We have an integrator who clears stuck radiation sources out of laboratory pipework. They want a small tracked robot with a manipulator arm, driven over a tether from another room. They'd take about 10 a year and fit each one to a single customer's site, so the arm and cameras must come off with hand tools and unplug.

The job is a caesium capsule, 12.7 mm across and 25.4 long, in an upright pipe. The pipe is 28 mm outside and ends 600 mm above the floor. A 50 mm collar on that end is held by a set screw with a 4 mm hexagon socket, done up to 4 Nm at most. The robot has to undo it, lift the collar off, catch the capsule when the site blows it up with air, and let it go over a 20 mm tube in a shielded pot. It also has to grip things up to 45 mm thick, hold 2 kg at 950 mm ahead of its own front, and lift the 11.4 kg pot by its bail 100 mm ahead. The operator sees only what the cameras show.

Floors are level, with 25 mm door sills. It should do 0.4 m/s and weigh under 100 kg. Folded up, without the tether, it must fit 1,100 long, 650 wide and 1,100 high. The tether is given: 25 mm thick, with data, three video channels, a stop loop and air at 0.5 MPa, but no power. We need an hour's work on one charge. If someone hits stop or the tether parts, everything stops, holds its load and stays off until someone resets it. If it dies in there, we drag it out by the tether with its brakes on; reckon with a friction of 0.8.

**Design reasoning**

## What the pipe, the pot and the tether demand

- **Pot:** 11.4 × 9.81 = 112 N, hung on a finger.
- **Reach:** 2 kg at 950 mm ahead of the tracks.
- **Dragging:** I reckon with 88 kg, so 0.8 × 88 × 9.81 = 690 N on the tether's anchor.
- **Turning on the spot:** with 475 mm of track on the floor, the floor resists with 0.8 × 863 N × 0.475 / 4 = 82 Nm. The tracks are 484 mm apart and their wheels 72.5 mm in radius at the belt's cords. That takes 12 Nm at each drive wheel.

At ten a year nothing pays for a mould or a die. Nearly every piece is cut, folded, welded, turned or milled; one shell is printed.

## Staying upright without ballast

The robot tips over its front axle. The shoulder stands 150 mm ahead of that axle; straight above it, the arm would reach only 912 mm past the tracks. Two 8.5 kg batteries lie 298 and 423 mm behind the axle as counterweight.

| Choice | Taken | Rejected |
|---|---|---|
| Heavy loads far out | Load chart, with a strain gauge on the boom | Ballast for 11.4 kg at full reach: about 31 kg at the rear wall, which breaks the 100 kg limit |
| Shoulder drive | Worm gearbox | Linear actuator: over 130° its lever falls to cos 65° = 0.42 of its best |
| Forearm extension | Rack outside the tube | Lead screw inside: it blocks the 25 mm bore that the wrist's cables need |
| Track drive | 2:1 chain, 29 Nm | 15 Nm motor on the axle: under 3 Nm left for belt losses in a turn |

The chart allows 11.4 kg to 300 mm ahead of the shoulder, 6 kg to 600, 4 kg to 900 and 2.5 kg at full reach. I estimate tipping at 17.4 kg and 4.2 kg at the two ends; both are still to be tested.

## Tracks that can be tightened from outside

Each belt runs round two 141 mm wheels and a raised 81 mm idler. The idler sits on a slotted strut that slides 14 mm in, to lay the belt on, and 20 mm out, to tension it. Neither road axle has to move. The axles are 22 mm bars through welded tubes. With robot and pot all on the front axle, each 20 mm journal sees 488 N × 51 mm / 785 mm³ = 32 MPa from the weight; belt tension adds to it, and is still to be reckoned in.

## One gearbox for shoulder and elbow

Both joints use the same worm gearbox: module 2.5, 35 teeth, centres 57 mm. The worm's lead angle of 5.4° and a motor brake hold the load without power. I allow 7 kg at the elbow and 5 kg for forearm, hand and tool. The grip's brake and the longer hand add 0.06 kg, which I count where the margin is thin.

| Axis | Needed at worst | Rated |
|---|---|---|
| Shoulder | (7 × 0.59 + 5 × 0.98 + 2.5 × 1.22) × 9.81 = 119 Nm | 230 Nm (15 × 35 × 0.45 = 236) |
| Elbow | (11.4 × 0.63 + 5 × 0.39 + 0.06 × 0.59) × 9.81 = 90 Nm | 90 Nm, peak 150 |
| Extension, pot on a sloping forearm | √(161² + 219²) = 272 N: weight 16.4 × 9.81, guide friction 0.2 × (112 × 7.75 + 49 × 4.66) | 300 N |
| Wrist pitch | (11.4 × 0.237 + 1.5 × 0.1 + 0.06 × 0.2) × 9.81 = 28 Nm | 32 Nm |
| Wrist roll | 4 Nm at the set screw | 5 Nm |
| Grip, pot pushing the lower finger open | 112 N | 120 N on both at once; 1.8 / 0.0045 × 0.6 = 240 N on one |
| Each track, turning unladen | 12 Nm | 29 Nm |

The grip's planetary gears can be driven backwards: without a brake, the pot could push the lower finger open once the power is cut. With 120 N on both fingers the pinion gets 2 × 120 × 0.0045 = 1.1 Nm, of which 294:1 leaves 4 mNm for the brake on the motor. The brake makes the hand 14 mm longer, so fingers and set screw driver are 14 mm shorter. With longer fingers the pot would ask 11.4 × 0.014 × 9.81 = 1.6 Nm more of the elbow, which has none to spare.

The boom is a 40 mm square tube with 3 mm walls. At the shoulder's peak it sees 300,000 / 5,099 mm³ = 59 MPa. The same section gives the gauge 2.8 microstrain per Nm, enough to read a load.

## Undoing the collar and catching the capsule

The wrist roll turns a hardened 4 mm hexagon driver through a square socket between the jaws. A person sets it there before the run.

The catching tool hangs beside the wrist, 74 mm off the middle plane. Its forked plate has a 32 mm throat, which passes the pipe and lifts the collar. An air cylinder above the plate lowers a cup, which hangs below it, by 25 mm over the pipe. The capsule pushes through a slit rubber flap, and a cone leads it into a 15 mm bore that keeps it upright. Three 4.5 mm vents let the air out. The pot's tube pushes the flap open again.

## Pieces and how they are made

| Pieces | Material | Process and what it asks |
|---|---|---|
| Hull, decks, lid, plinth | aluminium 5052-H32 | Laser-cut, folded; hull welded, then axle holes drilled in line |
| Wheels, idlers | aluminium 6061-T6 | Turned; lug pockets milled in the wheels |
| Gear cases, wrist, hand | 6061-T6 | Milled; both worm seats of a gear case bored in one pass |
| Boom, forearm, tower | 6061-T6 tube | Sawn, drilled; forearm faces milled to 32 mm |
| Axles, shafts, racks, sprockets | steel C45 | Turned, milled, hobbed or laser-cut |
| Worms | 16MnCr5 | Threaded, case-hardened, ground, polished |
| Fingers, set screw driver | 42CrMo4 | Milled, nickel-plated |
| Catching cup | stainless 303 | Turned |
| Tube guides, slide strips, end cap | acetal | Milled |
| Pedestal shell | PA12 | Sintered from powder |

Motors, bearings, worm wheels, belts, chains, cameras, valve and drivers are bought.

## Power, stop loop and cables

Two 12 V, 26 Ah batteries give 24 V. The stop buttons and the tether's loop feed a two-channel safety relay with manual reset, which drops the contactor. Track, shoulder, elbow, extension and grip brakes then fall in, and a closed-centre valve leaves the cup where it is.

The arm's motors, sensors and valve and the camera's tilt plug into ten sealed sockets on the deck, none of which takes another's plug. The arm's two video leads and its air tube unplug at the lid. The lid's wiring has its own plug on the rear wall. Wrist cables run inside the forearm, with couplings 12 mm across that pass every hole on their way.

The tether is clamped to a 6 mm steel bracket, so its plug carries no pull. At the upper bolt holes, with no help from the bolt heads, a straight pull gives 690 × 57 / (48 × 6² / 6) = 137 MPa. S355 yields at 355.

## Assembly and service

Weld and paint the hull, then fit motors, tray and batteries. Axles, wheels, chains and belts follow, then the decks. Gearboxes, forearm and hand are built on the bench. The lid, with its camera head, latches on. The arm stands on four M8 bolts. The rear deck comes off with the arm in place, and its leads have service loops.

## Verdict on each target

- **Ten a year:** met; no process needs hard tooling.
- **Folded size:** met; 923 × 549 × about 950 mm, of 1,100 × 650 × 1,100.
- **Mass:** met on estimate; the pieces add up to 88 kg. To be weighed.
- **2 kg at 950 mm:** the arm reaches 1,062 mm past the tracks and the chart allows 2.5 kg there. Tipping to be tested.
- **11.4 kg at 100 mm:** allowed to 145 mm. Near the floor the fingers have to point steeply down, so their hold on the bail is to be tested, as is tipping. At a friction of 0.2, pinching alone holds 2 × 0.2 × 120 = 48 N of the pot's 112, so the edges of the fingers' 1.2 mm deep seats must carry it. On a bail up to 12 mm thick they bear at 36° or more, good for 2 × 120 × tan 36° = 174 N; a pull test has to confirm this before release.
- **Grip 45 mm:** met; 50 mm.
- **Set screw, 4 Nm:** met on torque; 5 Nm. The wrist roll gives one full turn, then the driver must be drawn out and set again.
- **Pipe at 600 mm:** met; with the forearm level, the cup's mouth covers 376 to 805 mm.
- **Lifting the collar, catch and release:** to be tested with a dummy pipe and capsule. The buyer has yet to give the air's pressure and flow, for which the vents must be sized.
- **Sills of 25 mm:** missed until the control software, still to be written, has a second limit of tilt; with it, met on estimate, with the arm folded and empty. Coming off a sill the nose dips by 3° or more (25 / 475), and with the arm out the inclinometer stops the tracks at 3°. The dip is steepest as the centre of gravity passes the sill. From the tipping load at full reach, and what elbow and forearm add by folding back, that lies (4.2 × 1.37 + 7 × 1.12 + 5 × 1.19) / 88 = 0.22 m behind the front axle, which makes the dip 25 / 220, or 7°. So when the shoulder's and elbow's sensors show the arm folded and the gauge shows no load, the controller has to allow 10°, and hold the tracks to 0.1 m/s from 3° on. To tip at 10°, the centre of gravity would have to lie 220 / tan 10° = 1,250 mm up, above the robot's top. With the arm out or laden, it can't cross a sill; whether the pot has to cross one is an open question to the buyer. The crossing is to be tested.
- **0.4 m/s:** met unladen, at 0.46. Laden, or reaching past 300 mm, it is missed: the software has to hold it to 0.1 m/s so that a braked stop can't tip it. Whether that is fast enough, the buyer must say.
- **Camera view:** three cameras, on head, forearm and hand. Sight of the cup to be tested: it hangs about 50° below the forearm camera, which dips 11°. Unless the head camera sees it past the boom, a camera must move nearer the tool.
- **One hour:** to be tested. Half of 26 Ah allows a mean of 13 A. A run's mean current is still to be summed; above that, it needs bigger batteries.
- **Stop and hold:** the circuit stops everything, but holding the load is missed until the wrist roll has a brake. The grip's brake keeps the fingers shut. The wrist has no brakes and relies on its gearing. The roll's planetary gears can be driven backwards, so its motor needs a brake, which isn't in the model yet. The pitch's 4.8° worm locks only at a friction above 0.08; to be tested, and if it creeps, it needs a brake too.
- **Dragging out:** the bracket stands a straight pull. The clamp's hold on the tether's sheath and a sideways pull are to be tested. If the sheath slips, the clamp must be longer; the sideways load on the bracket's bolts is to be worked out first.
- **Arm and cameras off with hand tools:** met; the head camera comes off with the lid.

Weak spots: the elbow has no margin at its continuous rating with the pot far from it. Forearm, hand and tool must be weighed before release; above the 5 kg allowed, it needs a stronger gearmotor. Safety against tipping rests on the gauge and on control software that is still to be written, so for now it is missed; the model doesn't have that software. It has to work out the reach from the joints' sensors, hold the gauge's reading against the chart, bar every move that would go beyond it, and keep the tracks to the limits of tilt and speed given above. It must pass tipping tests at every step of the chart before the robot lifts a load on site. The robot can't pick up a dropped driver and set it in its socket, so the fingers must stay shut on it until the set screw is undone. The cameras and boards aren't hardened against radiation, so I limit them to 10 Gy in all. The site reckons each run's dose beforehand from the source's activity, the distance and the time, and a dosimeter taped to the wrist keeps the count. Cameras and boards that have had 10 Gy are changed. That they last so long is untested; one of each must first be irradiated to that dose.

design.py (build123d, millimetres) builds the pieces and their assembly, and ends with product, the parts list, where each made piece names the folder of its shop programs. Part 1 of 5:

FILE: design.py
"""Tracked source-recovery robot: skid-steered hull, five-axis arm with gripper, air tool, and a pan-and-tilt camera."""
import functools
import math
from fractions import Fraction

from build123d import *


# ---------------------------------------------------------------- sizes
# x runs to the rear from the front axle; the robot's left side is -y.
PITCH = {2: 0.4, 3: 0.5, 4: 0.7, 5: 0.8, 6: 1, 8: 1.25, 10: 1.5, 12: 1.5, 16: 1.5, 20: 1.5, 25: 1.5}
CLEAR = {2: 2.4, 3: 3.4, 4: 4.5, 5: 5.5, 6: 6.6, 8: 9, 10: 11}
LEAD_IN = 0.5  # chamfer on seats, spigots and shaft ends
SLIP = 0.04  # off a shaft or spigot that slides into its bore
TIGHT = 0.011  # on a journal that a bearing is pressed onto: m5
SNUG = 0.01  # the same for small bearings, on the journal and off the bore: k5 and M6
PRESS = 0.02  # on a wheel's seat, and off the bore that a bearing is pressed into: N7
CAMERA_THREAD = 6.35  # 1/4-20 UNC, as on all camera stands
PITCH[CAMERA_THREAD] = 1.27

# Hull
HULL_HALF, HULL_NOSE, HULL_TAIL = 190, -215, 540
SIDE_T, BELLY_T, BELLY_R, RIM_T, DECK_T, DOUBLER_T = 6, 3, 4, 6, 4, 10
INNER_HALF = HULL_HALF - SIDE_T
DECK_Z, KNEE_Z, FLOOR_Z, SKIRT_Z, EAR_Z, EAR_REACH, NOSE_ANGLE = 281, 205, 106, 70, 42, 114, 40
RIM_TOP = DECK_Z - DECK_T
WALL_TOP = RIM_TOP - RIM_T
RIM_OPENING, DECK_OPENING = (-50, 516, 162), (206, 515, 160)  # front, rear, half width
DECK_SEAM = -60  # the deck behind it comes off with the arm in place
NOSE_SCREWS, DECK_SCREWS = ([(x, s * 173) for x in row for s in (-1, 1)] for row in ((-195, -75), (-40, 120, 230, 370, 500)))
CONNECTORS = {12: (16, 15, 38, 4.5), 16: (20, 20, 50, 5), 23: (25, 27, 62, 7)}  # by coupling thread: panel thread, ring, height plugged, radius at the cable
SOCKET_GRID, SOCKET_PITCH = (60, 20), 42
DECK_LEADS = {  # column, row, coupling thread and insert; no plug fits another's socket
    "Shoulder": (0, 0, 23, "4 ways 20 A and 12 ways 2 A"), "Tilt": (1, 0, 12, "5 ways 4 A, key A"), "Elbow": (2, 0, 23, "4 ways 30 A and 4 ways 9 A"),
    "Gauge": (0, 1, 12, "4 ways 4 A, key D"), "Sensor": (1, 1, 12, "6 ways 2 A, key C"), "Extension": (2, 1, 16, "12 ways 3 A"),
    "Valve": (0, 2, 12, "4 ways 4 A, key B"), "Grip": (1, 2, 12, "12 ways 1.5 A, key A"), "Pitch": (2, 2, 16, "8 ways 5 A"), "Roll": (2, 3, 16, "14 ways 3 A")}
DECK_SOCKETS = {lead: (SOCKET_GRID[0] + SOCKET_PITCH * column, SOCKET_GRID[1] + SOCKET_PITCH * row) for lead, (column, row, *_) in DECK_LEADS.items()}
TETHER_AT, ISOLATOR_AT, CHARGE_AT, TETHER_SCREWS = (40, 240), (-110, 245), (125, 245), 15.5  # y and z on the rear wall
LOOM_AT, LOOM_SCREWS, RESET_AT, AIR_AT, EYE_AT = (-35, 240), 12.5, (-110, 190), (76, 254), (40, 132)  # on the rear wall too
TAIL_DOUBLER_W, TETHER_D, TETHER_PLUG_L = 100, 25, 46
TETHER_CLAMP, SADDLE_EAR, CLAMP_OUT, CLAMP_SCREW_Y, CLAMP_BITE = (24, 56, 21), 8, 64, 22, 1  # its base: long, wide, high; its middle from the wall
TETHER_BRACKET, TETHER_BRACKET_T, TETHER_BRACKET_R, BRACKET_BOLT_Y, BRACKET_BOLT_Z = (78, 66, 70), 6, 10, 21, (160, 183)  # long, wide, high
BEARER_X, BEARER = (-34, 218, 503), (20, 200, 10)
TRAY_Z, TRAY_T = FLOOR_Z + BELLY_T + BEARER[2], 4
TRAY_SCREW_Y, STRAP_SCREW_Y, STRAP_W, STRAP_T = 85, 14, 50, 2
BATTERY, BATTERY_X = (125, 165, 175), (298, 423)  # 12 V 26 Ah block
FOAM_T, FOAM_FITTED = 5, 3.4
BATTERY_ENDS, BATTERY_PLAY, END_PAD = (BATTERY_X[0] - BATTERY[0] / 2 - FOAM_FITTED, BATTERY_X[1] + BATTERY[0] / 2 + FOAM_FITTED), 2, (44, 120)  # room for blocks 2 over size
TRIM, TRIM_SQUEEZE = (230, 7, 2), 0.3  # long, legs, their thickness
STRAP_H = BATTERY[2] + FOAM_FITTED - BEARER[2] - TRAY_T
BOARD, BOARD_HOLES, BOARD_AT, STANDOFF, STANDOFF_HOLE = (160, 100, 1.6), (150, 90), (60, 0), 12, 4.2
AXIS_PLUGS, SUPPLY_PLUG, LINK_PLUG, LEVEL_PLUG, DRIVER_PLUG = [(x, 42) for x in (-48, -16, 16, 48)], (58, -42), (-52, -42), (-34, -42), (-14, -42)
GAUGE_PLUG, COIL_PLUG = (-68, -24), (36, -42)
DRIVER_AT, DRIVER_HOLES = [(x, y) for y in (104, -104) for x in (20, 104)], (64, 72)
POWER_X, POWER_Y, POWER_HOLES = 178, {"contactor": -73, "inclinometer": -29, "converter": 15, "terminals": 70}, 22
FUSE_X = 285  # on the battery strap, right under the lid
RELAY, RELAY_SCREW_Y, RELAY_LUG_T = (22.5, 96, 60), 56, 4  # the safety relay stands over the front bearer

# Lid
LID_FRONT, LID_TOP, LID_T, GASKET_W = 195, 355, 2, 10
LID_Z = DECK_Z + FOAM_FITTED
VENT_AT = (140, 330)  # y and z on the rear wall; it lets out the batteries' gas
LATCH_X, LATCH_Z, KEEPER_Z, LATCH_HOLES = (220, 510), 252, 296, 8
HANDLE_X, HANDLE_Z, HANDLE_W, HANDLE_DROP, HANDLE_HOLES = 369, 309, 118, 48, (-38, 0, 38)
PLINTH_X, PLINTH_Y, PLINTH_H, PLINTH_T = (236, 500), (-160, -40), 35, 3
STOP_AT, MAST_AT, MAST_H, REGULATOR_AT, VIDEO_AT, LOOM_GLAND_AT = (385, 120), (492, 60), 88, (255, 40), (425, 20), (495, -14)

# Running gear
WHEELBASE, AXLE_Z, WHEEL_W, WHEEL_Y = 475, 88, 62, 211
WHEEL_PITCH_D, IDLER_PITCH_D, CORD = 145, 85, 2  # at the belt's cords, which lie so far from its inner face
WHEEL_D, IDLER_D = WHEEL_PITCH_D - 2 * CORD, IDLER_PITCH_D - 2 * CORD
AXLE_D, AXLE_HOLE, AXLE_TUBE = 22, 22.25, (30, 3)  # bright bar in a tube
AXLE_SHOULDER, AXLE_SHORT, SPACER_RECESS = HULL_HALF + 1, 2.5, 4  # the hub bolts clamp a hull that is welded up to 2 a side off its width
IDLER_AT = (-247, 269)  # where a new belt lies taut
TRACK_W, TRACK_T, CLEATS, CLEAT, LUG, POCKETS = 65, 8, 50, (19, 9.5, 60), (11, 6, 18), 12  # cleat: long, high, wide; lug: radius, high, wide
POCKET = (12.5, 7, 20)  # radius, deep, wide
WHEEL_HOLLOW = (80, 118, 46)  # inner and outer diameter, deep
WHEEL_PLUG, WHEEL_TURNS = (55, 0), (0, 7)  # the screw that drains the hollow; how many pockets the front and the rear wheel stand turned
HUB_COVER_T, HUB_SCREW_R, HUB_BEARINGS, HUB_WASHER_T = 8, 30, (3, 36), 5
HUB_END = HUB_BEARINGS[1] + 14
CHAIN_PITCH, CHAIN_LINKS, ROLLER_D, SPROCKET_T, WHEEL_TEETH, MOTOR_TEETH = 9.525, 50, 6.35, 5, 30, 15  # ISO 606 06B
CHAIN_Y = WHEEL_Y - HUB_COVER_T - SPROCKET_T / 2
MOTOR_AT, MOTOR_HALF, MOTOR_SCREWS = (362, 150), 42, [(-33, -26), (-33, 58), (33, 58), (33, -18)]  # the last lies inside the chain
MOTOR_SLIDE, MOTOR_JACK = 4, (426, 190)  # a jack screw pushes the motor along its slots to tension the chain
FENCE, FENCE_H, FENCE_EARS, CHAIN_COVER_T = (8.5, 11.5), 18.5, [(-150, 68), (-124, 24), (30, 52)], 2  # its wall from the chain's pitch line, its ears from the rear axle
STRUT, STRUT_BOLTS, STRUT_SLOT = (166, 56, 10), (92, 130), 10  # strut: long, wide, thick; places along it from the idler
SLACKEN, TAKE_UP = 14, 20  # the strut slides in to lay the belt on, and out to take up 2 % of its length
JACK, JACK_AXIS, JACK_HOLES, JACK_SCREW, JACK_SUNK = (16, 44, 16), 8.5, (-14, 14), 55, 6
TENSIONER = STRUT[0] + SLACKEN + JACK[0] / 2
GUIDE_Y, GUIDE_T, GUIDE_POSTS, GUIDE_BOLT = 258, 6, [(107, 1), (98, -36)], (68, -58)  # from the axle
STRIP_H, STRIP_W, STRIP_END, STRIP_BOLT_Z = 20, 44, 56, 12

# Shoulder and elbow: one worm gearbox serves both; its z is the pivot, from the case's back face
SHOULDER, BOOM_L, BOOM_ANGLE = (-150, 373), 620, 32
ELBOW = (SHOULDER[0] + BOOM_L * math.cos(math.radians(BOOM_ANGLE)), SHOULDER[1] + BOOM_L * math.sin(math.radians(BOOM_ANGLE)))
MODULE, TEETH, WORM_D, WORM_THREAD, WHEEL_FACE, BACKLASH = 2.5, 35, 26.5, 40, 22, 0.25  # the worm is one of DIN 3976
CENTRES = (MODULE * TEETH + WORM_D) / 2
CASE_R, CASE_T, CASE_Y, FOOT, WORM_Z, WHEEL_ROOM = 56, 48, 25, 80, 24, 96
CASE_FEET, CASE_DOWELS, CHEEK_FEET = [(x, z) for x in (-36, 36) for z in (6, 42)], [(0, 6), (0, 42)], (-36, 36)
DOWEL_SLOT = (5.02, 6)  # wide, long: it takes the second dowel, and points at the first
COVER_SCREWS = [(52 * math.cos(math.radians(a)), 52 * math.sin(math.radians(a))) for a in range(-30, 211, 60)]
CASE_BACK, WHEEL_HUB, WASHER_T, WORM_BORE, WORM_SEAT, WORM_ROOT, WORM_HEX, WORM_FLATS = 9, (-14, 11), 2, 32 - SNUG, 36, 0.6, 60, 10
CAP, CAP_T, CAP_SCREWS, NIPPLE_AT = 44, 5, [(u, v) for u in (-17.5, 17.5) for v in (-17.5, 17.5)], (42, -12)
PIVOT_SEAT, COVER_SEAT, PIVOT_SHOULDER, COVER_T = 42 - PRESS, 47 - PRESS, 35, 4  # a 6004 in the cheek; a 6204 in the cover, next to the wheel
CHEEK_T, SENSOR_SCREWS, PIVOT_FLATS = 14, (-27, 27), 24
SHIM_T = 0.5  # picked at assembly to take out a worm's end play
BOOM, BOOM_WALL, HUB_W, HUB_NECK, TENON, BOOM_SCREWS = 40, 3, 46, 34, 56, (48, 78)
BOOM_TIES, SECOND_TIE, BUNDLE_D = (170, 285, 500), 299, 16
AIR_TIED, AIR_SAG = -11, -36  # the air tube lies under the bundle, in its ties and between them, so that the end cap passes it
GAUGE, GAUGE_X = (40, 20, 7), 135  # the load gauge lies under the boom, clear of the hub's tenon
BASE_X, BASE_Y, BASE_BOLTS = (-62, 78), (-126, 62), [(x, y) for x in (-45, 60) for y in (-116, 52)]  # x from the shoulder
BASE_T = SHOULDER[1] - FOOT - DECK_Z
JUNCTION, JUNCTION_AT, JUNCTION_WALL, JUNCTION_POST = (78, 104, 19), (54, -81), 3, (4, 52)  # one screw in the post holds the lid
JUNCTION_GLANDS, GLAND_Z, BOX_LID_T, BOX_LID_LOW, BOX_GASKET_T, BOX_GASKET_FITTED = (28, 52, 80), 10, 3, 15, 2, 1.4
JUNCTION_FOOT, JUNCTION_SCREWS, TERMINALS_AT, TERMINAL_SCREWS = (37, 8, 37), [(-30, 29), (-11, 29)], (-2, 80), (-14, 14)  # foot: long, high, how far out

# Forearm: x and z from the elbow
ARM_UP, SLEEVE_X, SLEEVE_FLOOR, BRIDGE_T, BRIDGE_W = 52, (-128, 56), 29, 6, 52
SLEEVE_PLAY, SLEEVE_LEAD_IN, CHANNEL_W = 0.5, 1, 35  # play on each side between case and cheek, before the coat
SLEEVE_W = 2 * (CASE_Y - SLEEVE_PLAY)
SLEEVE_SCREWS = [(x, s * 21) for x in (-92, -60, 18) for s in (-1, 1)]
TUBE, TUBE_WALL, STROKE, GUIDE, GUIDE_X = 32, 3.5, 75, (24, 44, 47), (-112, 40)  # guide: long, wide, high
RAW_TUBE = 35  # the stock tube, whose four faces are milled to run in the guides
PINION_AT, PINION_TEETH, RACK, RACK_X, RACK_SCREWS = (-18, 5), 18, (12, 6), (-250, 74), (-215, -145, -75, -5, 65)
RACK_SCREW_Y = -10.5
PINION_BUSH, PILOT_RECESS = (8, 10, 5), (16, 1.2)  # bore, across, long: it bears the shaft next to the pinion, under the recess for the gearhead's pilot
TOWER, TOWER_WALL, TOWER_H, TOWER_SCREWS, TOP_T, TOP_END = 50, 3, 71, 17, 4, 84
CAMERA_X, CAMERA_DIP, VALVE_X = 16, 11, 62
ARM_Z = ELBOW[1] + ARM_UP

# Each motor of forearm and hand has a short lead, which plugs into the harness; a coupling passes every hole on its way
COUPLING_D, COUPLING_HALVES, COUPLING_NOSE = 12, (26, 28), (9, 6)  # socket and plug, long; the socket's thread and its length
COUPLING_INSERTS = {"Extension": "12 ways 2 A", "Roll": "14 ways 2 A", "Pitch": "8 ways 3 A", "Grip": "10 ways 2 A"}
CLIP_H, CLIP_T, CLIP_AT, CLIP_SCREW = 11.5, 3, 13, 21  # the coupling's axis over the clip's foot; ring and screw from the socket's tail
EXTENSION_COUPLING, WRIST_COUPLING_Y = (22, 32), {"Roll": 37, "Pitch": 53, "Grip": 69}
SHELF_X, SHELF_Y, SHELF_Z, SHELF_T = (2, 30), 78, (-6, 10), 2  # x from the tube's front end; z of shelf and leg's top
WINDOW, CAP_WAY, CAP_GLAND, TOWER_HOLE = (28, 17), (14, 19), 25, 14

# Wrist and hand: along the hand from the pitch axis, insides
WRIST_X, WRIST_MODULE, WRIST_TEETH, WRIST_WORM_D, WRIST_THREAD = 62, 1.5, 30, 18, 22
WRIST_CENTRES = (WRIST_MODULE * WRIST_TEETH + WRIST_WORM_D) / 2
WRIST_FACE, WRIST_HUB, WRIST_KEY, WRIST_KEY_SEAT, WRIST_KEYWAY, WRIST_WORM_SEAT, WRIST_WORM_HEX = 14, 9.5, (5, 5, 16), 4.5, 9.8, 19, 28
WRIST_ROOM, WRIST_SEAT, WRIST_BEARING, WRIST_WORM_BORE = 50.5, 10, (24 - SNUG, 6), 22 - SNUG  # a 6901 each side of the wheel, a 708 at each end of the worm
ANVIL_HOLE, ANVIL_PLUG_L = 16, 2.5  # under the worm: an anvil backs it and its lower inner ring for pressing, then a plug keeps the grease in
WRIST_FLATS, SMALL_FLATS, GRIP_FLATS, HEAD_FLATS = 10, 6, 4, 8  # the hexagons that carry torque
HEAD_R, HEAD_HALF, HEAD_TAIL, HEAD_COVER_T, HEAD_TENON, ADAPTER = 29, 18, 55, 4, 30, (47, 32, 16)
HEAD_SCREWS, ADAPTER_SCREWS, TENON_SCREWS = [(x, s * 24) for x in (17, 48) for s in (-1, 1)], (-19.5, 19.5), (9, 22)
TUBE_X = (WRIST_X + HEAD_TAIL, ELBOW[0] + SLEEVE_X[1] + STROKE)
STOP_BLOCK, STOP_X = (22, 12, 18), ELBOW[0] + SLEEVE_X[0] - STROKE
HAND, HAND_Z, HAND_CHEEK_T, HAND_SCREWS = 40, (30, 97), 6, [(z, s * 14) for z in (39, 74) for s in (-1, 1)]
ROLL_WALL, ROLL_SEAT, RETAINER_T, RETAINER_SCREWS, GEARHEAD_SCREW_R = 85, 36 - SNUG, 6, 15.5, 13
GEARHEAD, FLAT_MOTOR, GRIP_STACK = (32, 38), (32, 17), ((22, 37), (20, 15), (20, 14))  # diameter and length of each planetary gearhead and its flat motor, and of the grip's brake
LEAD_AT, GRIP_LEAD, LEAD_OUTLET, LEAD_SLOT = 6, 20, (5, 2.5), 7  # a motor's lead leaves its side so far behind the gearhead, the grip's from its brake, and slides in along a slot
SWITCH, SWITCH_GAP, PITCH_SWITCH_R, CAM_STEP = (3, 12), 0.5, 24, 1.5  # a home switch sees steel on one side of its joint's zero, and a gap on the other
FLAG_R, FLAG_W, FLAG_START, FLAG_SCREW_ANGLES = 24.5, 8.6, 105, (108, 124)  # the pitch's steel flag; its screws lie beyond the switch's travel
GRIP, GRIP_Z, GRIP_WALL, GRIP_SCREW_Z, GRIP_SCREW_ANGLES, JAW_Z = 38, (104, 180), 167, 109, (0, 180, 270), 170
GRIP_SLIT = 4.5  # the motor's lead is laid in through it
JAW_MODULE, JAW_TEETH, JAW_L, JAW_BACK, JAW_GAP, JAW_OPEN, FINGER_TIP = 0.5, 18, 34, 15, 20, 50, 247  # a rack runs JAW_L behind its finger's face
FINGER_SCREWS, FINGER_T, FINGER_SEAT, JAW_LUG, LUG_TOP, JAW_SLOT = [(11.75, 179), (11.75, 186)], 4.5, 1.2, 8.5, 190, 1.5
FINGER_ROOT, SEAT_AT, SEAT_L, JAW_COVER, DRIVER_SOCKET = 12, 236.5, 7, (16.6, 7), 4.5  # cover: wide, thick; its square socket turns the set screw driver
POST_Z, POST_T, POST_SIDE, HAND_CAMERA, HAND_CAMERA_DIP = 48, 4, 26, (18, 96), 30
POST_FEET = [(s * 14, POST_Z + 8) for s in (-1, 1)]

# Air tool: x from the wrist, heights from the floor
TOOL_AT, TOOL_POST_X, TOOL_SCREWS, BRACKET_H, FORK_Z, FORK_T = (-51, 74), -17, [(44, -22), (44, -8)], 28, 606, 4  # the open jaws roll past the fork
TOOL_PAD, TOOL_GROOVE, TOOL_FACE = 16, HEAD_HALF - 2, HEAD_HALF + 22  # the bracket's pad sits in a groove of the wrist head
CUP, CUP_Z, STEM_D, TOOL_STROKE = (45, 58), 513, 12, 25
FLAP_D, FLAP_T, FLAP_SEAT, CUP_CONE, CUP_BORE, CUP_VENT, CUP_VENT_Z = 41, 2, 12, (16, 28), 15, 4.5, 48
BRACKET_Z = ARM_Z - HEAD_R
ROD_END = BRACKET_Z - 8
TOOL_POST, TOOL_POST_L = 20, BRACKET_Z - FORK_Z - FORK_T
REST, REST_AT, REST_GROOVE, REST_LINE, DRIVER = (96, 34, 14), (-138, -145), 8, -8, (12, 82, 98)  # driver: across, grip, long
MAGNET = (10, 3)

# Camera head: heights from the plinth
PAN_AT, PEDESTAL_D, PEDESTAL_H, PAN_BASE_T, TABLE_TOP, TILT_Z, TILT_Y = (380, -105), 110, 172, 11, 20, 130, -20
PAN_Z = LID_TOP + PLINTH_H
PAN_BOLTS = [(45 * math.cos(math.radians(a)), 45 * math.sin(math.radians(a))) for a in range(45, 360, 90)]
WORM_MOTOR_SCREWS = [(u, v) for u in (-9, 31) for v in (-14, 14)]
TILT_FACE, BRACKET_T, TILT_FEET, TILT_ARM, TILT_SCREWS = -9, 4, [(-16, -32), (16, -32)], (78, 72, 12), (-24, 24)  # arm: high, wide, thick
HOUSING_X, HOUSING_TOP_X, HOUSING_W, HOUSING_H, HOUSING_T, FLOOR_T = (-93, 157), -49, 84, 78, 1.5, 8
HOUSING_SCREWS, ZOOM_SCREWS, HOUSING_GLAND = (-65, 125), (65, 100), 142
ROOF_SCREWS, SHELL_PLUG = [(-28, 0), (138, 0)], (10, 260, 60)  # plug: across, angle, height


# ---------------------------------------------------------------- drawing aids
def polar(r, degrees):
    return r * math.cos(math.radians(degrees)), r * math.sin(math.radians(degrees))


def around(r, count, start=0):
    return [polar(r, start + 360 * k / count) for k in range(count)]


def grid(half_x, half_y=None, x=0, y=0):
    return [(x + u * half_x, y + v * (half_y or half_x)) for u in (-1, 1) for v in (-1, 1)]


def frame(origin, z, x=None):
    """A place whose z axis points the given way."""
    return Plane(origin, x_dir=x or ((0, 1, 0) if abs(z[0]) > 0.9 else (1, 0, 0)), z_dir=z).location


def on_top(points, z, way=1):
    return [frame((x, y, z), (0, 0, way)) for x, y in points]


def on_side(points, y, way):
    return [frame((x, y, z), (0, way, 0)) for x, z in points]


def on_end(points, x, way):
    return [frame((x, y, z), (way, 0, 0)) for y, z in points]


def outline(corners):
    """A face from corners (x, y) or (x, y, radius)."""
    ends, edges = [], []
    for before, here, after in zip(corners[-1:] + corners, corners, corners[1:] + corners[:1]):
        p = Vector(*here[:2])
        a, b = (Vector(*before[:2]) - p).normalized(), (Vector(*after[:2]) - p).normalized()
        r, half = here[2] if len(here) > 2 else 0, math.acos(max(-1, min(1, a.dot(b)))) / 2
        ends.append((p + a * (r / math.tan(half)), p + (a + b).normalized() * (r / math.sin(half) - r), p + b * (r / math.tan(half))) if r else (p, None, p))
    for (start, middle, end), following in zip(ends, ends[1:] + ends[:1]):
        if middle is not None:
            edges.append(Edge.make_three_point_arc(start, middle, end))
        if (following[0] - end).length > 1e-6:
            edges.append(Edge.make_line(end, following[0]))
    return Face(Wire(edges))


def oblong(x0, x1, y0, y1, r=0):
    return outline([(x0, y0, r), (x1, y0, r), (x1, y1, r), (x0, y1, r)])


def square(size, r=0):
    return oblong(-size / 2, size / 2, -size / 2, size / 2, r)


def disc(d, x=0, y=0):
    return Face(Wire.make_circle(d / 2, Plane((x, y, 0))))


def hexagon(across_flats):
    return outline(around(across_flats / math.sqrt(3), 6))


def slot(d, travel, x, y):
    return oblong(x - (d + travel) / 2, x + (d + travel) / 2, y - d / 2, y + d / 2, d / 2)


def arc_slot(r, width, start, end):
    """A slot round the origin, between the centres of its round ends."""
    rim = lambda way: Edge.make_three_point_arc(*(polar(r + way * width / 2, a) for a in (start, (start + end) / 2, end)))
    tip = lambda a, way: Edge.make_three_point_arc(polar(r - width / 2, a), Vector(r, way * width / 2).rotate(Axis.Z, a), polar(r + width / 2, a))
    return Face(Wire([rim(-1), tip(start, -1), rim(1), tip(end, 1)]))


def keyway(width, reach):
    return oblong(0, reach, -width / 2, width / 2)


def half_section(corners):
    """The half section of a turned piece from corners (radius, z) or (radius, z, chamfer)."""
    points = []
    for before, here, after in zip(corners[-1:] + corners, corners, corners[1:] + corners[:1]):
        p = Vector(here[0], 0, here[1])
        points += [p + (Vector(q[0], 0, q[1]) - p).normalized() * here[2] for q in (before, after)] if len(here) > 2 else [p]
    return Face(Wire.make_polygon(points))


def folded(path, t, r):
    """The section of a bent sheet: path is one skin, the metal lies to its left, r is the inside radius."""
    points = [Vector(*p) for p in path]
    ways = [(b - a).normalized() for a, b in zip(points, points[1:])]
    skin, other = [], []
    for k, p in enumerate(points):
        a, b = ways[max(k - 1, 0)], ways[min(k, len(ways) - 1)]
        q, turn = p + Vector(-a.Y - b.Y, a.X + b.X) * (t / (1 + a.dot(b))), a.cross(b).Z
        radii = (0, 0) if abs(turn) < 1e-9 else (r + t, r) if turn > 0 else (r, r + t)
        skin.append((p.X, p.Y, radii[0]))
        other.append((q.X, q.Y, radii[1]))
    return outline(skin + other[::-1])


def pad(face, start, end, plane=Plane.XY, mode=Mode.ADD):
    """Extrudes a face between two heights over a plane."""
    extrude(plane.offset(start) * face, amount=end - start, dir=plane.z_dir, mode=mode)


def pocket(face, start, end, plane=Plane.XY):
    pad(face, start, end, plane, Mode.SUBTRACT)


def bore(places, corners):
    tool = Solid.revolve(half_section(corners), 360, Axis.Z)
    add([place * tool for place in places], mode=Mode.SUBTRACT)


def holes(places, d, depth):
    bore(places, [(0, 0), (d / 2, 0), (d / 2, -depth), (0, -depth)])


def seat(places, d, depth):
    """A bore with a lead-in and a flat shoulder."""
    bore(places, [(0, 0), (d / 2 + LEAD_IN, 0), (d / 2, -LEAD_IN), (d / 2, -depth), (0, -depth)])


def tapped(places, m, grip):
    """Blind threads for screws that go grip deep, with the tap's and the drill's run-out."""
    thread, core = grip + 1.5 * PITCH[m], (m - PITCH[m]) / 2
    bore(places, [(0, 0), (m / 2, 0), (m / 2, -thread), (core, -thread), (core, -thread - 2 * PITCH[m]), (0, -thread - 2 * PITCH[m])])


def sunk(places, m, depth):
    """Clearance holes for ISO 10642 heads."""
    bore(places, [(0, 0), (1.12 * m, 0), (CLEAR[m] / 2, CLEAR[m] / 2 - 1.12 * m), (CLEAR[m] / 2, -depth), (0, -depth)])


def ring(inner, outer, z0, z1, c=LEAD_IN):
    return half_section([(inner / 2, z0, c), (outer / 2, z0, c), (outer / 2, z1, c), (inner / 2, z1, c)])


def gear_face(module, teeth, backlash):
    """Involute teeth of 20 degrees, the first on +x."""
    pitch, involute = module * teeth / 2, lambda a: math.tan(a) - a
    base, tip, root = pitch * math.cos(math.radians(20)), pitch + module, pitch - 1.25 * module
    half = lambda r: math.degrees((math.pi * module - 2 * backlash) / (4 * pitch) + involute(math.radians(20)) - involute(math.acos(min(1, base / r))))
    foot, edges = max(base, root), []
    for k in range(teeth):
        at = lambda r, side, n=k: polar(r, 360 * n / teeth + side * half(r))
        for side in (-1, 1):
            edges.append(Edge.make_three_point_arc(at(foot, side), at((foot + tip) / 2, side), at(tip, side)))
            if foot > root:
                edges.append(Edge.make_line(at(root, side), at(foot, side)))
        edges += [Edge.make_line(at(tip, -1), at(tip, 1)), Edge.make_line(at(root, 1), at(root, -1, k + 1))]
    return Face(Wire(edges))


def tooth_gap(module, teeth, worm_d, z):
    """The gap on +x that a right-hand hob of the worm's size rolls out of its wheel, z off the middle plane."""
    pitch, centres, slope = module * teeth / 2, (module * teeth + worm_d) / 2, math.tan(math.radians(20))
    root, top = centres - math.sqrt((worm_d / 2 + 1.25 * module) ** 2 - z**2), pitch + 1.6 * module

    def flank(r, side):
        angles = []
        for k in range(-40, 41):
            turn = math.acos(root / r) * k / 40
            height = centres - r * math.cos(turn)
            half = (math.pi * module + 2 * BACKLASH) / 4 - (math.hypot(height, z) - worm_d / 2) * slope + side * module / 2 * math.atan2(z, height)
            angles.append(turn - (r * math.sin(turn) - half) / pitch)
        return Vector(*polar(r, side * math.degrees(max(angles))), z)

    right, left = ([flank(root + (top - root) * k / 5, side) for k in range(6)] for side in (-1, 1))
    return Wire([Edge.make_spline(right), Edge.make_line(right[-1], left[-1]), Edge.make_spline(left[::-1]), Edge.make_line(left[0], right[0])])


def throated_rim(module, teeth, worm_d, face):
    """Adds a worm wheel's rim, which wraps the worm and touches it along lines; the first tooth is on +x."""
    gap = Solid.make_loft([tooth_gap(module, teeth, worm_d, k * (face + 0.4) / 4) for k in range(-2, 3)])
    pad(disc(module * (teeth + 3)), -face / 2, face / 2)
    revolve(Plane.XZ * disc(worm_d - 2 * module, (module * teeth + worm_d) / 2), Axis.Z, mode=Mode.SUBTRACT)
    add([Rot(0, 0, 360 * (k + 0.5) / teeth) * gap for k in range(teeth)], mode=Mode.SUBTRACT)


def worm_thread(module, d, length):
    """Cuts one right-hand start into the piece; at z = 0 the groove lies on +x."""
    lead, slope = math.pi * module, math.tan(math.radians(20))
    section = [(d / 2 + h, 0, s * (lead / 4 + h * slope)) for h, s in ((-1.25 * module, -1), (1.2 * module, -1), (1.2 * module, 1), (-1.25 * module, 1))]
    turn = Solid.sweep(Face(Wire.make_polygon(section)), Wire([Edge.make_helix(lead, lead, d / 2)]), is_frenet=True)
    count = math.ceil(length / 2 / lead + 0.4)
    for k in range(-count, count):
        add(Pos(0, 0, k * lead) * turn, mode=Mode.SUBTRACT, clean=False)


def rack_gaps(module, middles):
    """Tooth gaps along x; the pitch line is y = 0 and the teeth point to +y."""
    half = lambda h: math.pi * module / 4 + 0.05 + h * math.tan(math.radians(20))
    return [outline([(x + s * half(h), h) for h, s in ((-1.25 * module, -1), (-1.25 * module, 1), (1.2 * module, 1), (1.2 * module, -1))]) for x in middles]


def sprocket_radius(teeth):
    return CHAIN_PITCH / 2 / math.sin(math.pi / teeth)


def sprocket_face(teeth):
    """06B teeth; the first roller seat lies on +x."""
    r, step, edges = sprocket_radius(teeth), 360 / teeth, []
    for k in range(teeth):
        at = lambda u, v, n=k: Vector(r + u, v).rotate(Axis.Z, n * step)
        edges.append(Edge.make_three_point_arc(at(-1.4, -3), at(-3.3, 0), at(-1.4, 3)))
        tips = [Vector(*polar(r + 1.8, (k + 0.5) * step + s * math.degrees(0.6 / r))) for s in (-1, 1)]
        edges += [Edge.make_line(a, b) for a, b in zip([at(-1.4, 3), *tips], [*tips, at(-1.4, -3, k + 1)])]
    return Face(Wire(edges))


class Loop:
    """The way of a belt anticlockwise round wheels (x, y, radius); it starts where it leaves the first."""

    def __init__(self, wheels):
        self.wheels, self.runs = wheels, []
        for (x0, y0, r0), (x1, y1, r1) in zip(wheels, wheels[1:] + wheels[:1]):
            span = math.hypot(x1 - x0, y1 - y0)
            self.runs.append((math.degrees(math.atan2(y1 - y0, x1 - x0) - math.acos((r0 - r1) / span)), math.sqrt(span**2 - (r0 - r1) ** 2)))
        self.wraps = [(b[0] - a[0]) % 360 for a, b in zip(self.runs[-1:] + self.runs, self.runs)]

    def point(self, k, angle, out=0):
        x, y, r = self.wheels[k % len(self.wheels)]
        return Vector(x, y) + Vector(*polar(r + out, angle))

    def face(self, out):
        edges = []
        for k, ((angle, _), wrap) in enumerate(zip(self.runs, self.wraps)):
            edges.append(Edge.make_three_point_arc(*(self.point(k, angle - wrap * f, out) for f in (1, 0.5, 0))))
            edges.append(Edge.make_line(self.point(k, angle, out), self.point(k + 1, angle, out)))
        return Face(Wire(edges))

    def band(self, inner, outer):
        return Face(self.face(outer).outer_wire(), [self.face(inner).outer_wire()])

    def links(self, count, teeth):
        """The links' places (y outward), and for each wheel the angle at which one sits on it."""
        wrapped = [wrap / 360 * z for wrap, z in zip(self.wraps, teeth)]
        pitch = sum(length for _, length in self.runs) / (count - sum(wrapped))
        places, seats, ahead = [], {}, 0
        for k, (angle, length) in enumerate(self.runs):
            n = (k + 1) % len(self.wheels)
            while ahead < length / pitch:
                places.append(Pos(self.point(k, angle) + Vector(*polar(ahead * pitch, angle + 90))) * Rot(0, 0, angle - 90))
                ahead += 1
            ahead -= length / pitch
            seats[n] = angle + ahead * 360 / teeth[n]
            while ahead < wrapped[n] - 1e-6:
                turn = angle + ahead * 360 / teeth[n]
                places.append(Pos(self.point(n, turn)) * Rot(0, 0, turn - 90))
                ahead += 1
            ahead -= wrapped[n]
        return places, seats


TRACK_LOOP = Loop([(0, AXLE_Z, WHEEL_PITCH_D / 2), (WHEELBASE, AXLE_Z, WHEEL_PITCH_D / 2), (*IDLER_AT, IDLER_PITCH_D / 2)])  # along the cords
CLEAT_PLACES, POCKET_ANGLE = TRACK_LOOP.links(CLEATS, [POCKETS, POCKETS, POCKETS * IDLER_PITCH_D / WHEEL_PITCH_D])
WHEEL_ANGLE = [POCKET_ANGLE[k] + turns * 360 / POCKETS for k, turns in enumerate(WHEEL_TURNS)]
CHAIN_LOOP = Loop([(WHEELBASE, AXLE_Z, sprocket_radius(WHEEL_TEETH)), (*MOTOR_AT, sprocket_radius(MOTOR_TEETH))])
ROLLER_PLACES, ROLLER_ANGLE = CHAIN_LOOP.links(CHAIN_LINKS, [WHEEL_TEETH, MOTOR_TEETH])
ALONG_Y, ALONG_X = Plane.XZ, Plane.YZ  # sketches in (x, z), padded toward -y; in (y, z), padded toward +x


def on_strut(along, across=0):
    point = Vector(*IDLER_AT) + Vector(along, across).rotate(Axis.Z, -NOSE_ANGLE)
    return point.X, point.Y


def by_axles(points):
    """Points given from the front axle, and their mirror images at the rear one."""
    return [(x + way * u, AXLE_Z + v) for x, way in ((0, 1), (WHEELBASE, -1)) for u, v in points]


def nose_x(z):
    return HULL_NOSE + (KNEE_Z - z) / math.tan(math.radians(NOSE_ANGLE))


MOTOR_HOLES = [(MOTOR_AT[0] + u, MOTOR_AT[1] + v) for u, v in MOTOR_SCREWS]
FENCE_SCREWS = [(WHEELBASE + u, AXLE_Z + v) for u, v in FENCE_EARS]
LATCH_SCREWS = [(x + s * LATCH_HOLES, LATCH_Z) for x in LATCH_X for s in (-1, 1)]
KEEPER_RIVETS = [(x + s * LATCH_HOLES, KEEPER_Z) for x in LATCH_X for s in (-1, 1)]
HANDLE_RIVETS = [(HANDLE_X + u, HANDLE_Z - 11) for u in HANDLE_HOLES]
JACK_SCREWS = [on_strut(TENSIONER, v) for v in JACK_HOLES] + [(MOTOR_JACK[0], MOTOR_JACK[1] + v) for v in JACK_HOLES]
SHOULDER_BOLTS = [(SHOULDER[0] + x, y) for x, y in BASE_BOLTS]
TRAY_SCREWS = [(x, s * TRAY_SCREW_Y) for x in BEARER_X for s in (-1, 1)]
STRAP_SCREWS = [(x, s * STRAP_SCREW_Y) for x in BEARER_X[1:] for s in (-1, 1)]
STRAP_STUDS = [(FUSE_X + s * POWER_HOLES, 0) for s in (-1, 1)]
RELAY_SCREWS = [(BEARER_X[0], s * RELAY_SCREW_Y) for s in (-1, 1)]
BRACKET_TOP = TETHER_AT[1] - TETHER_CLAMP[2]
BRACKET_BOLTS = [(TETHER_AT[0] + s * BRACKET_BOLT_Y, z) for z in BRACKET_BOLT_Z for s in (-1, 1)]
CLAMP_SCREWS = [(HULL_TAIL + CLAMP_OUT, TETHER_AT[0] + s * CLAMP_SCREW_Y) for s in (-1, 1)]
WALL_SCREWS = grid(TETHER_SCREWS, None, *TETHER_AT) + grid(LOOM_SCREWS, None, *LOOM_AT)
BOARD_SCREWS = grid(BOARD_HOLES[0] / 2, BOARD_HOLES[1] / 2, *BOARD_AT)
DRIVER_SCREWS = [p for at in DRIVER_AT for p in grid(DRIVER_HOLES[0] / 2, DRIVER_HOLES[1] / 2, *at)[::3]]
UNIT_SCREWS = [(POWER_X + s * POWER_HOLES, y) for y in POWER_Y.values() for s in (-1, 1)]
REST_SCREWS = [(REST_AT[0] + s * 38, REST_AT[1] + 9) for s in (-1, 1)]
LID_UNIT_SCREWS = [(x + s * 18, y) for x, y in (REGULATOR_AT, VIDEO_AT) for s in (-1, 1)]
PAN_MOTOR_SCREWS = [(PAN_AT[0] - u, PAN_AT[1] + v) for u, v in WORM_MOTOR_SCREWS]
TILT_MOTOR_SCREWS = [(v, TILT_Z - u) for u, v in WORM_MOTOR_SCREWS]


# ---------------------------------------------------------------- hull and lid
def make_side_plate():
    ears = [(EAR_REACH, EAR_Z, 8), (EAR_REACH + 8, SKIRT_Z, 6), (WHEELBASE - EAR_REACH - 8, SKIRT_Z, 6), (WHEELBASE - EAR_REACH, EAR_Z, 8)]
    with BuildPart() as p:
        pad(outline([(HULL_NOSE, WALL_TOP), (HULL_NOSE, KNEE_Z, 7), (nose_x(EAR_Z), EAR_Z, 20), *ears, (HULL_TAIL, EAR_Z, 45), (HULL_TAIL, WALL_TOP)]), 0, SIDE_T)
        holes(on_top([(0, AXLE_Z), (WHEELBASE, AXLE_Z)], SIDE_T), AXLE_HOLE, SIDE_T)
        pocket(slot(36, MOTOR_SLIDE, *MOTOR_AT), 0, SIDE_T)
        for at in MOTOR_HOLES:
            pocket(slot(CLEAR[6], MOTOR_SLIDE, *at), 0, SIDE_T)
        holes(on_top([on_strut(s) for s in STRUT_BOLTS], SIDE_T), CLEAR[8], SIDE_T)
        holes(on_top(by_axles(GUIDE_POSTS) + JACK_SCREWS, SIDE_T), 6, SIDE_T)
        holes(on_top(LATCH_SCREWS + FENCE_SCREWS, SIDE_T), 4, SIDE_T)
    return p.part


def make_belly():
    with BuildPart() as p:
        pad(folded([(HULL_NOSE, WALL_TOP), (HULL_NOSE, KNEE_Z), (nose_x(FLOOR_Z), FLOOR_Z), (HULL_TAIL, FLOOR_Z), (HULL_TAIL, WALL_TOP)], BELLY_T, BELLY_R), -INNER_HALF, INNER_HALF, ALONG_Y)
        for points, d in (([TETHER_AT], 30), ([LOOM_AT], 20.3), ([ISOLATOR_AT, CHARGE_AT, RESET_AT], 22.3), ([AIR_AT], 12.5), ([EYE_AT, *BRACKET_BOLTS], CLEAR[8]), (WALL_SCREWS, 3)):
            holes(on_end(points, HULL_TAIL, 1), d, BELLY_T)
    return p.part


def make_tail_doubler():
    """Welded to the rear wall from floor to rim; it takes the pull on the tether's bracket and on the tow eye."""
    with BuildPart() as p:
        pad(oblong(TETHER_AT[0] - TAIL_DOUBLER_W / 2, TETHER_AT[0] + TAIL_DOUBLER_W / 2, FLOOR_Z + BELLY_T + BELLY_R, WALL_TOP, 3), 0, DOUBLER_T)
        for points, d in (([TETHER_AT], 31), (grid(TETHER_SCREWS, None, *TETHER_AT), CLEAR[4]), ([AIR_AT], 12), ([EYE_AT, *BRACKET_BOLTS], 8)):
            holes(on_top(points, DOUBLER_T), d, DOUBLER_T)
    return p.part


def make_tether_bracket():
    (long, wide, high), t = TETHER_BRACKET, TETHER_BRACKET_T
    with BuildPart() as p:
        pad(folded([(HULL_TAIL + long, BRACKET_TOP), (HULL_TAIL, BRACKET_TOP), (HULL_TAIL, BRACKET_TOP - high)], t, TETHER_BRACKET_R), -TETHER_AT[0] - wide / 2, wide / 2 - TETHER_AT[0], ALONG_Y)
        fillet(p.edges().filter_by(Axis.Z).group_by(Axis.X)[-1] + p.edges().filter_by(Axis.X).group_by(Axis.Z)[0], 5)
        holes(on_end(BRACKET_BOLTS, HULL_TAIL + t, 1), CLEAR[8], t)
        holes(on_top(CLAMP_SCREWS, BRACKET_TOP), 6, t)
    return p.part


def make_rim():
    with BuildPart() as p:
        pad(oblong(HULL_NOSE, HULL_TAIL, -HULL_HALF, HULL_HALF, 2), 0, RIM_T)
        pocket(oblong(*RIM_OPENING[:2], -RIM_OPENING[2], RIM_OPENING[2], 6), 0, RIM_T)
        holes(on_top(NOSE_SCREWS + DECK_SCREWS, RIM_T), 5, RIM_T)
        holes(on_top(SHOULDER_BOLTS, RIM_T), CLEAR[8], RIM_T)
        holes(on_top(REST_SCREWS, RIM_T), 6.6, RIM_T)
    return p.part


def make_doubler():
    with BuildPart() as p:
        pad(oblong(SHOULDER[0] - 57, SHOULDER[0] + 84, BASE_Y[0] - 4, BASE_Y[1] + 12, 8), 0, DOUBLER_T)
        pocket(oblong(SHOULDER[0] - 25, SHOULDER[0] + 40, -90, 30, 15), 0, DOUBLER_T)
        holes(on_top(SHOULDER_BOLTS, DOUBLER_T), 8, DOUBLER_T)
    return p.part


def make_axle_tube():
    with BuildPart() as p:
        with BuildSketch():
            Circle(AXLE_TUBE[0] / 2)
            Circle(AXLE_TUBE[0] / 2 - AXLE_TUBE[1], mode=Mode.SUBTRACT)
        extrude(amount=INNER_HALF, both=True)
    return p.part


def make_bearer():
    with BuildPart() as p:
        Box(*BEARER, align=(Align.CENTER, Align.CENTER, Align.MIN))
        holes(on_top([(0, s * y) for y in (TRAY_SCREW_Y, RELAY_SCREW_Y, STRAP_SCREW_Y) for s in (-1, 1)], BEARER[2]), 5, BEARER[2])
    return p.part


def make_nose_deck():
    with BuildPart() as p:
        pad(oblong(HULL_NOSE, DECK_SEAM - 0.5, -HULL_HALF, HULL_HALF, 2), 0, DECK_T)
        holes(on_top(NOSE_SCREWS, DECK_T), CLEAR[5], DECK_T)
        holes(on_top(SHOULDER_BOLTS, DECK_T), CLEAR[8], DECK_T)
        holes(on_top(REST_SCREWS, DECK_T), 4, DECK_T)
    return p.part


def make_deck():
    with BuildPart() as p:
        pad(oblong(DECK_SEAM, HULL_TAIL, -HULL_HALF, HULL_HALF, 2), 0, DECK_T)
        pocket(oblong(*DECK_OPENING[:2], -DECK_OPENING[2], DECK_OPENING[2], 12), 0, DECK_T)
        holes(on_top(DECK_SCREWS, DECK_T), CLEAR[5], DECK_T)
        for lead, (_, _, size, _) in DECK_LEADS.items():
            holes(on_top([DECK_SOCKETS[lead]], DECK_T), CONNECTORS[size][0], DECK_T)
    return p.part


def make_tray():
    front, step, rear = BEARER_X[0] - 12, 148, BEARER_X[2] + 11
    side = [(front, 152, 6), (step, 152, 6), (step, 102, 4), (rear, 102, 6)]
    with BuildPart() as p:
        pad(outline(side + [(x, -y, r) for x, y, r in side[::-1]]), 0, TRAY_T)
        pocket(oblong(*BATTERY_ENDS, -BATTERY[1] / 2 - BATTERY_PLAY, BATTERY[1] / 2 + BATTERY_PLAY, 2), 0, TRAY_T)
        holes(on_top(TRAY_SCREWS + STRAP_SCREWS + RELAY_SCREWS, TRAY_T), CLEAR[5], TRAY_T)
        holes(on_top(BOARD_SCREWS, TRAY_T), STANDOFF_HOLE, TRAY_T)
        holes(on_top(DRIVER_SCREWS + UNIT_SCREWS, TRAY_T), 4, TRAY_T)
    return p.part


def make_battery_strap():
    front, rear = BATTERY_ENDS
    with BuildPart() as p:
        pad(folded([(BEARER_X[1] - 9, 0), (front, 0), (front, STRAP_H), (rear, STRAP_H), (rear, 0), (BEARER_X[2] + 9, 0)], STRAP_T, STRAP_T), -STRAP_W / 2, STRAP_W / 2, ALONG_Y)
        holes(on_top(STRAP_SCREWS, STRAP_T), CLEAR[5], STRAP_T)
        holes(on_top(STRAP_STUDS, STRAP_H + STRAP_T), 4, STRAP_T)
    return p.part

def make_battery_pad():
    with BuildPart() as p:
        pad(oblong(BATTERY_X[0] - 50, BATTERY_X[1] + 50, 3 - STRAP_W / 2, STRAP_W / 2 - 3, 3), 0, FOAM_T)
    return p.part


def make_battery_end_pad():
    with BuildPart() as p:
        pad(oblong(-END_PAD[0] / 2, END_PAD[0] / 2, -END_PAD[1] / 2, END_PAD[1] / 2, 3), 0, FOAM_T)
    return p.part


def make_control_board():
    with BuildPart() as p:
        with BuildSketch():
            Rectangle(*BOARD[:2])
            with GridLocations(*BOARD_HOLES, 2, 2):
                Circle(1.6, mode=Mode.SUBTRACT)
        extrude(amount=BOARD[2])
    return p.part


def make_lid_gasket():
    with BuildPart() as p:
        pad(oblong(LID_FRONT - 2, HULL_TAIL, -HULL_HALF, HULL_HALF, 2), 0, FOAM_T)
        pocket(oblong(LID_FRONT - 2 + GASKET_W, HULL_TAIL - GASKET_W, GASKET_W - HULL_HALF, HULL_HALF - GASKET_W, 4), 0, FOAM_T)
    return p.part


def make_lid():
    # Four flanges folded down; their corner seams are drawn open, as they leave the brake, and are then welded shut
    bend, x0, x1, y = 2 * LID_T, LID_FRONT, HULL_TAIL, HULL_HALF
    with BuildPart() as p:
        pad(folded([(y, LID_Z), (y, LID_TOP), (-y, LID_TOP), (-y, LID_Z)], LID_T, LID_T), x0 + bend, x1 - bend, ALONG_X)
        pad(folded([(x1, LID_Z), (x1, LID_TOP), (x0, LID_TOP), (x0, LID_Z)], LID_T, LID_T), bend - y, y - bend, ALONG_Y)
        for s in (-1, 1):
            pad(oblong(x0 + 0.5, x1 - 0.5, LID_Z, LID_TOP - bend - 1), s * y, s * (y - LID_T), ALONG_Y)
        holes(on_side(KEEPER_RIVETS + HANDLE_RIVETS, y, 1), 3.1, 2 * y)
        for x, s in ((x0, 1), (x1, -1)):
            pad(oblong(LID_T + 0.3 - y, y - LID_T - 0.3, LID_Z, LID_TOP - bend - 1), x, x + s * LID_T, ALONG_X)
        pocket(oblong(PAN_AT[0] - 110, PAN_AT[0] + 50, PAN_AT[1] - 44, PAN_AT[1] + 44, 10), LID_TOP - LID_T, LID_TOP)
        holes(on_top([STOP_AT], LID_TOP) + on_end([VENT_AT], x1, 1), 22.3, LID_T)
        holes(on_top([MAST_AT], LID_TOP), CLEAR[6], LID_T)
        holes(on_top(LID_UNIT_SCREWS, LID_TOP), CLEAR[4], LID_T)
        holes(on_top([VIDEO_AT], LID_TOP), 12, LID_T)
        holes(on_top([LOOM_GLAND_AT], LID_TOP), 16.3, LID_T)
    return p.part


def make_plinth():
    """Two upright sides and two ends at 45 degrees, welded to the lid all round."""
    # The corner seams and bend reliefs are drawn open, as they leave the brake, and are then welded shut
    (x0, x1), (y0, y1), h, t = PLINTH_X, PLINTH_Y, PLINTH_H, PLINTH_T
    bend, seam, foot = BELLY_R + t, 0.3, t * math.sqrt(0.5) + 0.02
    with BuildPart() as p:
        pad(folded([(y1, 0), (y1, h), (y0, h), (y0, 0)], t, BELLY_R), x0 + 3, x1 - 3, ALONG_X)
        pad(folded([(x1 + h - foot, foot), (x1, h), (x0, h), (x0 - h + foot, foot)], t, BELLY_R), -y1 + bend, -y0 - bend, ALONG_Y)
        for slope in ([(x1 + h - foot, foot), (x1 + bend + 1, h - bend - 1)], [(x0 - bend - 1, h - bend - 1), (x0 - h + foot, foot)]):
            pad(folded(slope, t, BELLY_R), -y1 + t + seam, -y0 - t - seam, ALONG_Y)
        for y, s in ((y0, 1), (y1, -1)):
            pad(outline([(x0 - h + 2, 0), (x1 + h - 2, 0), (x1 + h - 2, 2), (x1 + bend + 1, h - bend - 1), (x0 - bend - 1, h - bend - 1), (x0 - h + 2, 2)]), -y, -y - s * t, ALONG_Y)
        holes(on_top([PAN_AT], h), 14, t)
        holes(on_top([(PAN_AT[0] + u, PAN_AT[1] + v) for u, v in PAN_BOLTS], h), CLEAR[6], t)
        sunk(on_top(PAN_MOTOR_SCREWS, h), 3, t)
    return p.part


def make_cable_mast():
    with BuildPart() as p:
        revolve(half_section([(0, 0), (15, 0, LEAD_IN), (15, 4, 1), (8, 4, 2), (8, MAST_H, 2), (0, MAST_H)]), Axis.Z)
        tapped(on_top([(0, 0)], 0, -1), 6, 10)
        holes(on_end([(0, MAST_H - 12)], 8, 1), 9, 16)
    return p.part


def make_driver_rest():
    with BuildPart() as p:
        pad(oblong(-REST[0] / 2, REST[0] / 2, -REST[1] / 2, REST[1] / 2, 3), 0, REST[2])
        pocket(oblong(-REST[0], REST[0], REST_LINE - DRIVER[0] / 2 - 0.2, REST_LINE + DRIVER[0] / 2 + 0.2), REST[2] - REST_GROOVE, REST[2])
        holes(on_top([(0, REST_LINE)], REST[2] - REST_GROOVE), MAGNET[0] + 0.1, MAGNET[1])
        places = on_top([(x - REST_AT[0], y - REST_AT[1]) for x, y in REST_SCREWS], REST[2])
        holes(places, CLEAR[4], REST[2])
        holes(places, 8, 6)
    return p.part


def make_set_screw_driver():
    """A hand sets its square into the jaw cover's socket before the run, and the fingers keep it there; the wrist roll turns its ISO 2936 hexagon of 4."""
    across, grip, length = DRIVER
    with BuildPart() as p:
        pad(square(across), 0, grip)
        pad(hexagon(4 - SLIP), grip, length)
    return p.part


# ---------------------------------------------------------------- running gear
def hub_bore():
    """The inside of a wheel or idler: one seat for two 6204 bearings, and a lip."""
    r = (47 - PRESS) / 2
    return [(16, HUB_END + 4), (16, HUB_END), (r, HUB_END), (r, 0, LEAD_IN)]


def road_wheel_blank():
    r = WHEEL_D / 2
    return half_section([*hub_bore(), (r, 0, 1), (r, WHEEL_W, 1), (r - 5, WHEEL_W), (r - 9, HUB_END + 4)])


def make_wheel():
    with BuildPart() as p:
        revolve(road_wheel_blank(), Axis.Z)
        pocket(Face(disc(WHEEL_HOLLOW[1]).outer_wire(), [disc(WHEEL_HOLLOW[0]).outer_wire()]), 0, WHEEL_HOLLOW[2])
        holes(on_top(around(WHEEL_D / 2 + POCKET[0] - POCKET[1], POCKETS), (WHEEL_W + POCKET[2]) / 2), 2 * POCKET[0], POCKET[2])
        holes(on_top([WHEEL_PLUG], HUB_END + 4), 4, HUB_END + 4 - WHEEL_HOLLOW[2])
        tapped(on_top(around(HUB_SCREW_R, 4), 0, -1), 5, 12)
    return p.part


def make_idler():
    r, groove = IDLER_D / 2, [(WHEEL_W + s * POCKET[2]) / 2 for s in (-1, 1)]
    with BuildPart() as p:
        revolve(half_section([*hub_bore(), (r, 0, 1), (r, groove[0]), (r - POCKET[1], groove[0]), (r - POCKET[1], groove[1]), (r, groove[1]), (r, WHEEL_W, 1), (r - 5, WHEEL_W), (r - 9, HUB_END + 4)]), Axis.Z)
        tapped(on_top(around(HUB_SCREW_R, 4), 0, -1), 5, 12)
    return p.part


def make_hub_cover():
    spigot = 23.5 - SLIP
    with BuildPart() as p:
        revolve(half_section([(15, 0, LEAD_IN), (38, 0, LEAD_IN), (38, HUB_COVER_T, LEAD_IN), (spigot, HUB_COVER_T), (spigot, HUB_COVER_T + HUB_BEARINGS[0], LEAD_IN), (19, HUB_COVER_T + HUB_BEARINGS[0]), (19, HUB_COVER_T), (15, HUB_COVER_T)]), Axis.Z)
        sunk(on_top(around(HUB_SCREW_R, 4), 0, -1), 5, HUB_COVER_T)
    return p.part


def make_inner_spacer():
    with BuildPart() as p:
        revolve(ring(20.2, 28, 0, HUB_BEARINGS[1] - HUB_BEARINGS[0] - 14), Axis.Z)
    return p.part


def make_outer_spacer():
    with BuildPart() as p:
        revolve(ring(39, 46.8, 0, HUB_BEARINGS[1] - HUB_BEARINGS[0] - 14), Axis.Z)
    return p.part


def make_axle_spacer():
    """It bears on the side plate; the axle's shoulder lies free in its recess."""
    length, recess = WHEEL_Y + HUB_BEARINGS[0] - HULL_HALF, AXLE_D / 2 + 0.15
    with BuildPart() as p:
        revolve(half_section([(recess, 0, 0.3), (14, 0, 0.3), (14, length, LEAD_IN), (10.1, length, LEAD_IN), (10.1, SPACER_RECESS), (recess, SPACER_RECESS)]), Axis.Z)
    return p.part


def make_hub_washer():
    with BuildPart() as p:
        revolve(ring(10.5, 27, 0, HUB_WASHER_T), Axis.Z)
    return p.part


def make_axle():
    end, shoulder, r = WHEEL_Y + HUB_END - AXLE_SHORT, AXLE_SHOULDER, AXLE_D / 2
    with BuildPart() as p:
        revolve(half_section([(0, -end), (10, -end, LEAD_IN), (10, -shoulder), (r, -shoulder, LEAD_IN), (r, shoulder, LEAD_IN), (10, shoulder), (10, end, LEAD_IN), (0, end)]), Axis.Z)
        tapped(on_top([(0, 0)], end) + on_top([(0, 0)], -end, -1), 10, 14)
    return p.part


def make_idler_axle():
    """z runs outward from the strut's inner face."""
    t, shoulder, end, r = STRUT[2], WHEEL_Y + HUB_BEARINGS[0] - HULL_HALF, WHEEL_Y + HUB_END - 1 - HULL_HALF, 10 - SLIP / 2
    with BuildPart() as p:
        revolve(half_section([(0, 1), (r, 1, LEAD_IN), (r, t), (14, t, LEAD_IN), (14, shoulder, LEAD_IN), (10, shoulder), (10, end, LEAD_IN), (0, end)]), Axis.Z)
        tapped(on_top([(0, 0)], end) + on_top([(0, 0)], 1, -1), 10, 14)
    return p.part


def make_strut():
    length, width, t = STRUT
    with BuildPart() as p:
        pad(outline([(-width / 2, -width / 2, width / 2), (length, -width / 2, 5), (length, width / 2, 5), (-width / 2, width / 2, width / 2)]), 0, t)
        holes(on_top([(0, 0)], t), 20, t)
        pocket(oblong(STRUT_BOLTS[0] - SLACKEN - STRUT_SLOT / 2, STRUT_BOLTS[1] + TAKE_UP + STRUT_SLOT / 2, -STRUT_SLOT / 2, STRUT_SLOT / 2, STRUT_SLOT / 2), 0, t)
    return p.part


def make_nut_plate():
    """Inside the hull, so that the strut is slackened from outside."""
    with BuildPart() as p:
        pad(oblong(STRUT_BOLTS[0] - 12, STRUT_BOLTS[1] + 12, -12, 12, 5), 0, STRUT[2])
        holes(on_top([(x, 0) for x in STRUT_BOLTS], STRUT[2]), 8, STRUT[2])
    return p.part


def make_tension_block():
    """It holds the jack screw of a strut or of a track motor."""
    (long, wide, t), places = JACK, on_top([(0, v) for v in JACK_HOLES], JACK[2])
    with BuildPart() as p:
        pad(oblong(-long / 2, long / 2, -wide / 2, wide / 2, 2), 0, t)
        holes(places, CLEAR[6], t)
        holes(places, 11, JACK_SUNK)
        holes(on_end([(0, JACK_AXIS)], long / 2, 1), 8, long)
    return p.part


def make_wheel_sprocket():
    with BuildPart() as p:
        pad(sprocket_face(WHEEL_TEETH).rotate(Axis.Z, ROLLER_ANGLE[0] - WHEEL_ANGLE[1]), 0, SPROCKET_T)
        holes(on_top([(0, 0)], SPROCKET_T), 34, SPROCKET_T)
        holes(on_top(around(HUB_SCREW_R, 4), SPROCKET_T), CLEAR[5], SPROCKET_T)
    return p.part


FROM_AXLE = Pos(-WHEELBASE, -AXLE_Z)  # the chain guard's origin is the rear axle
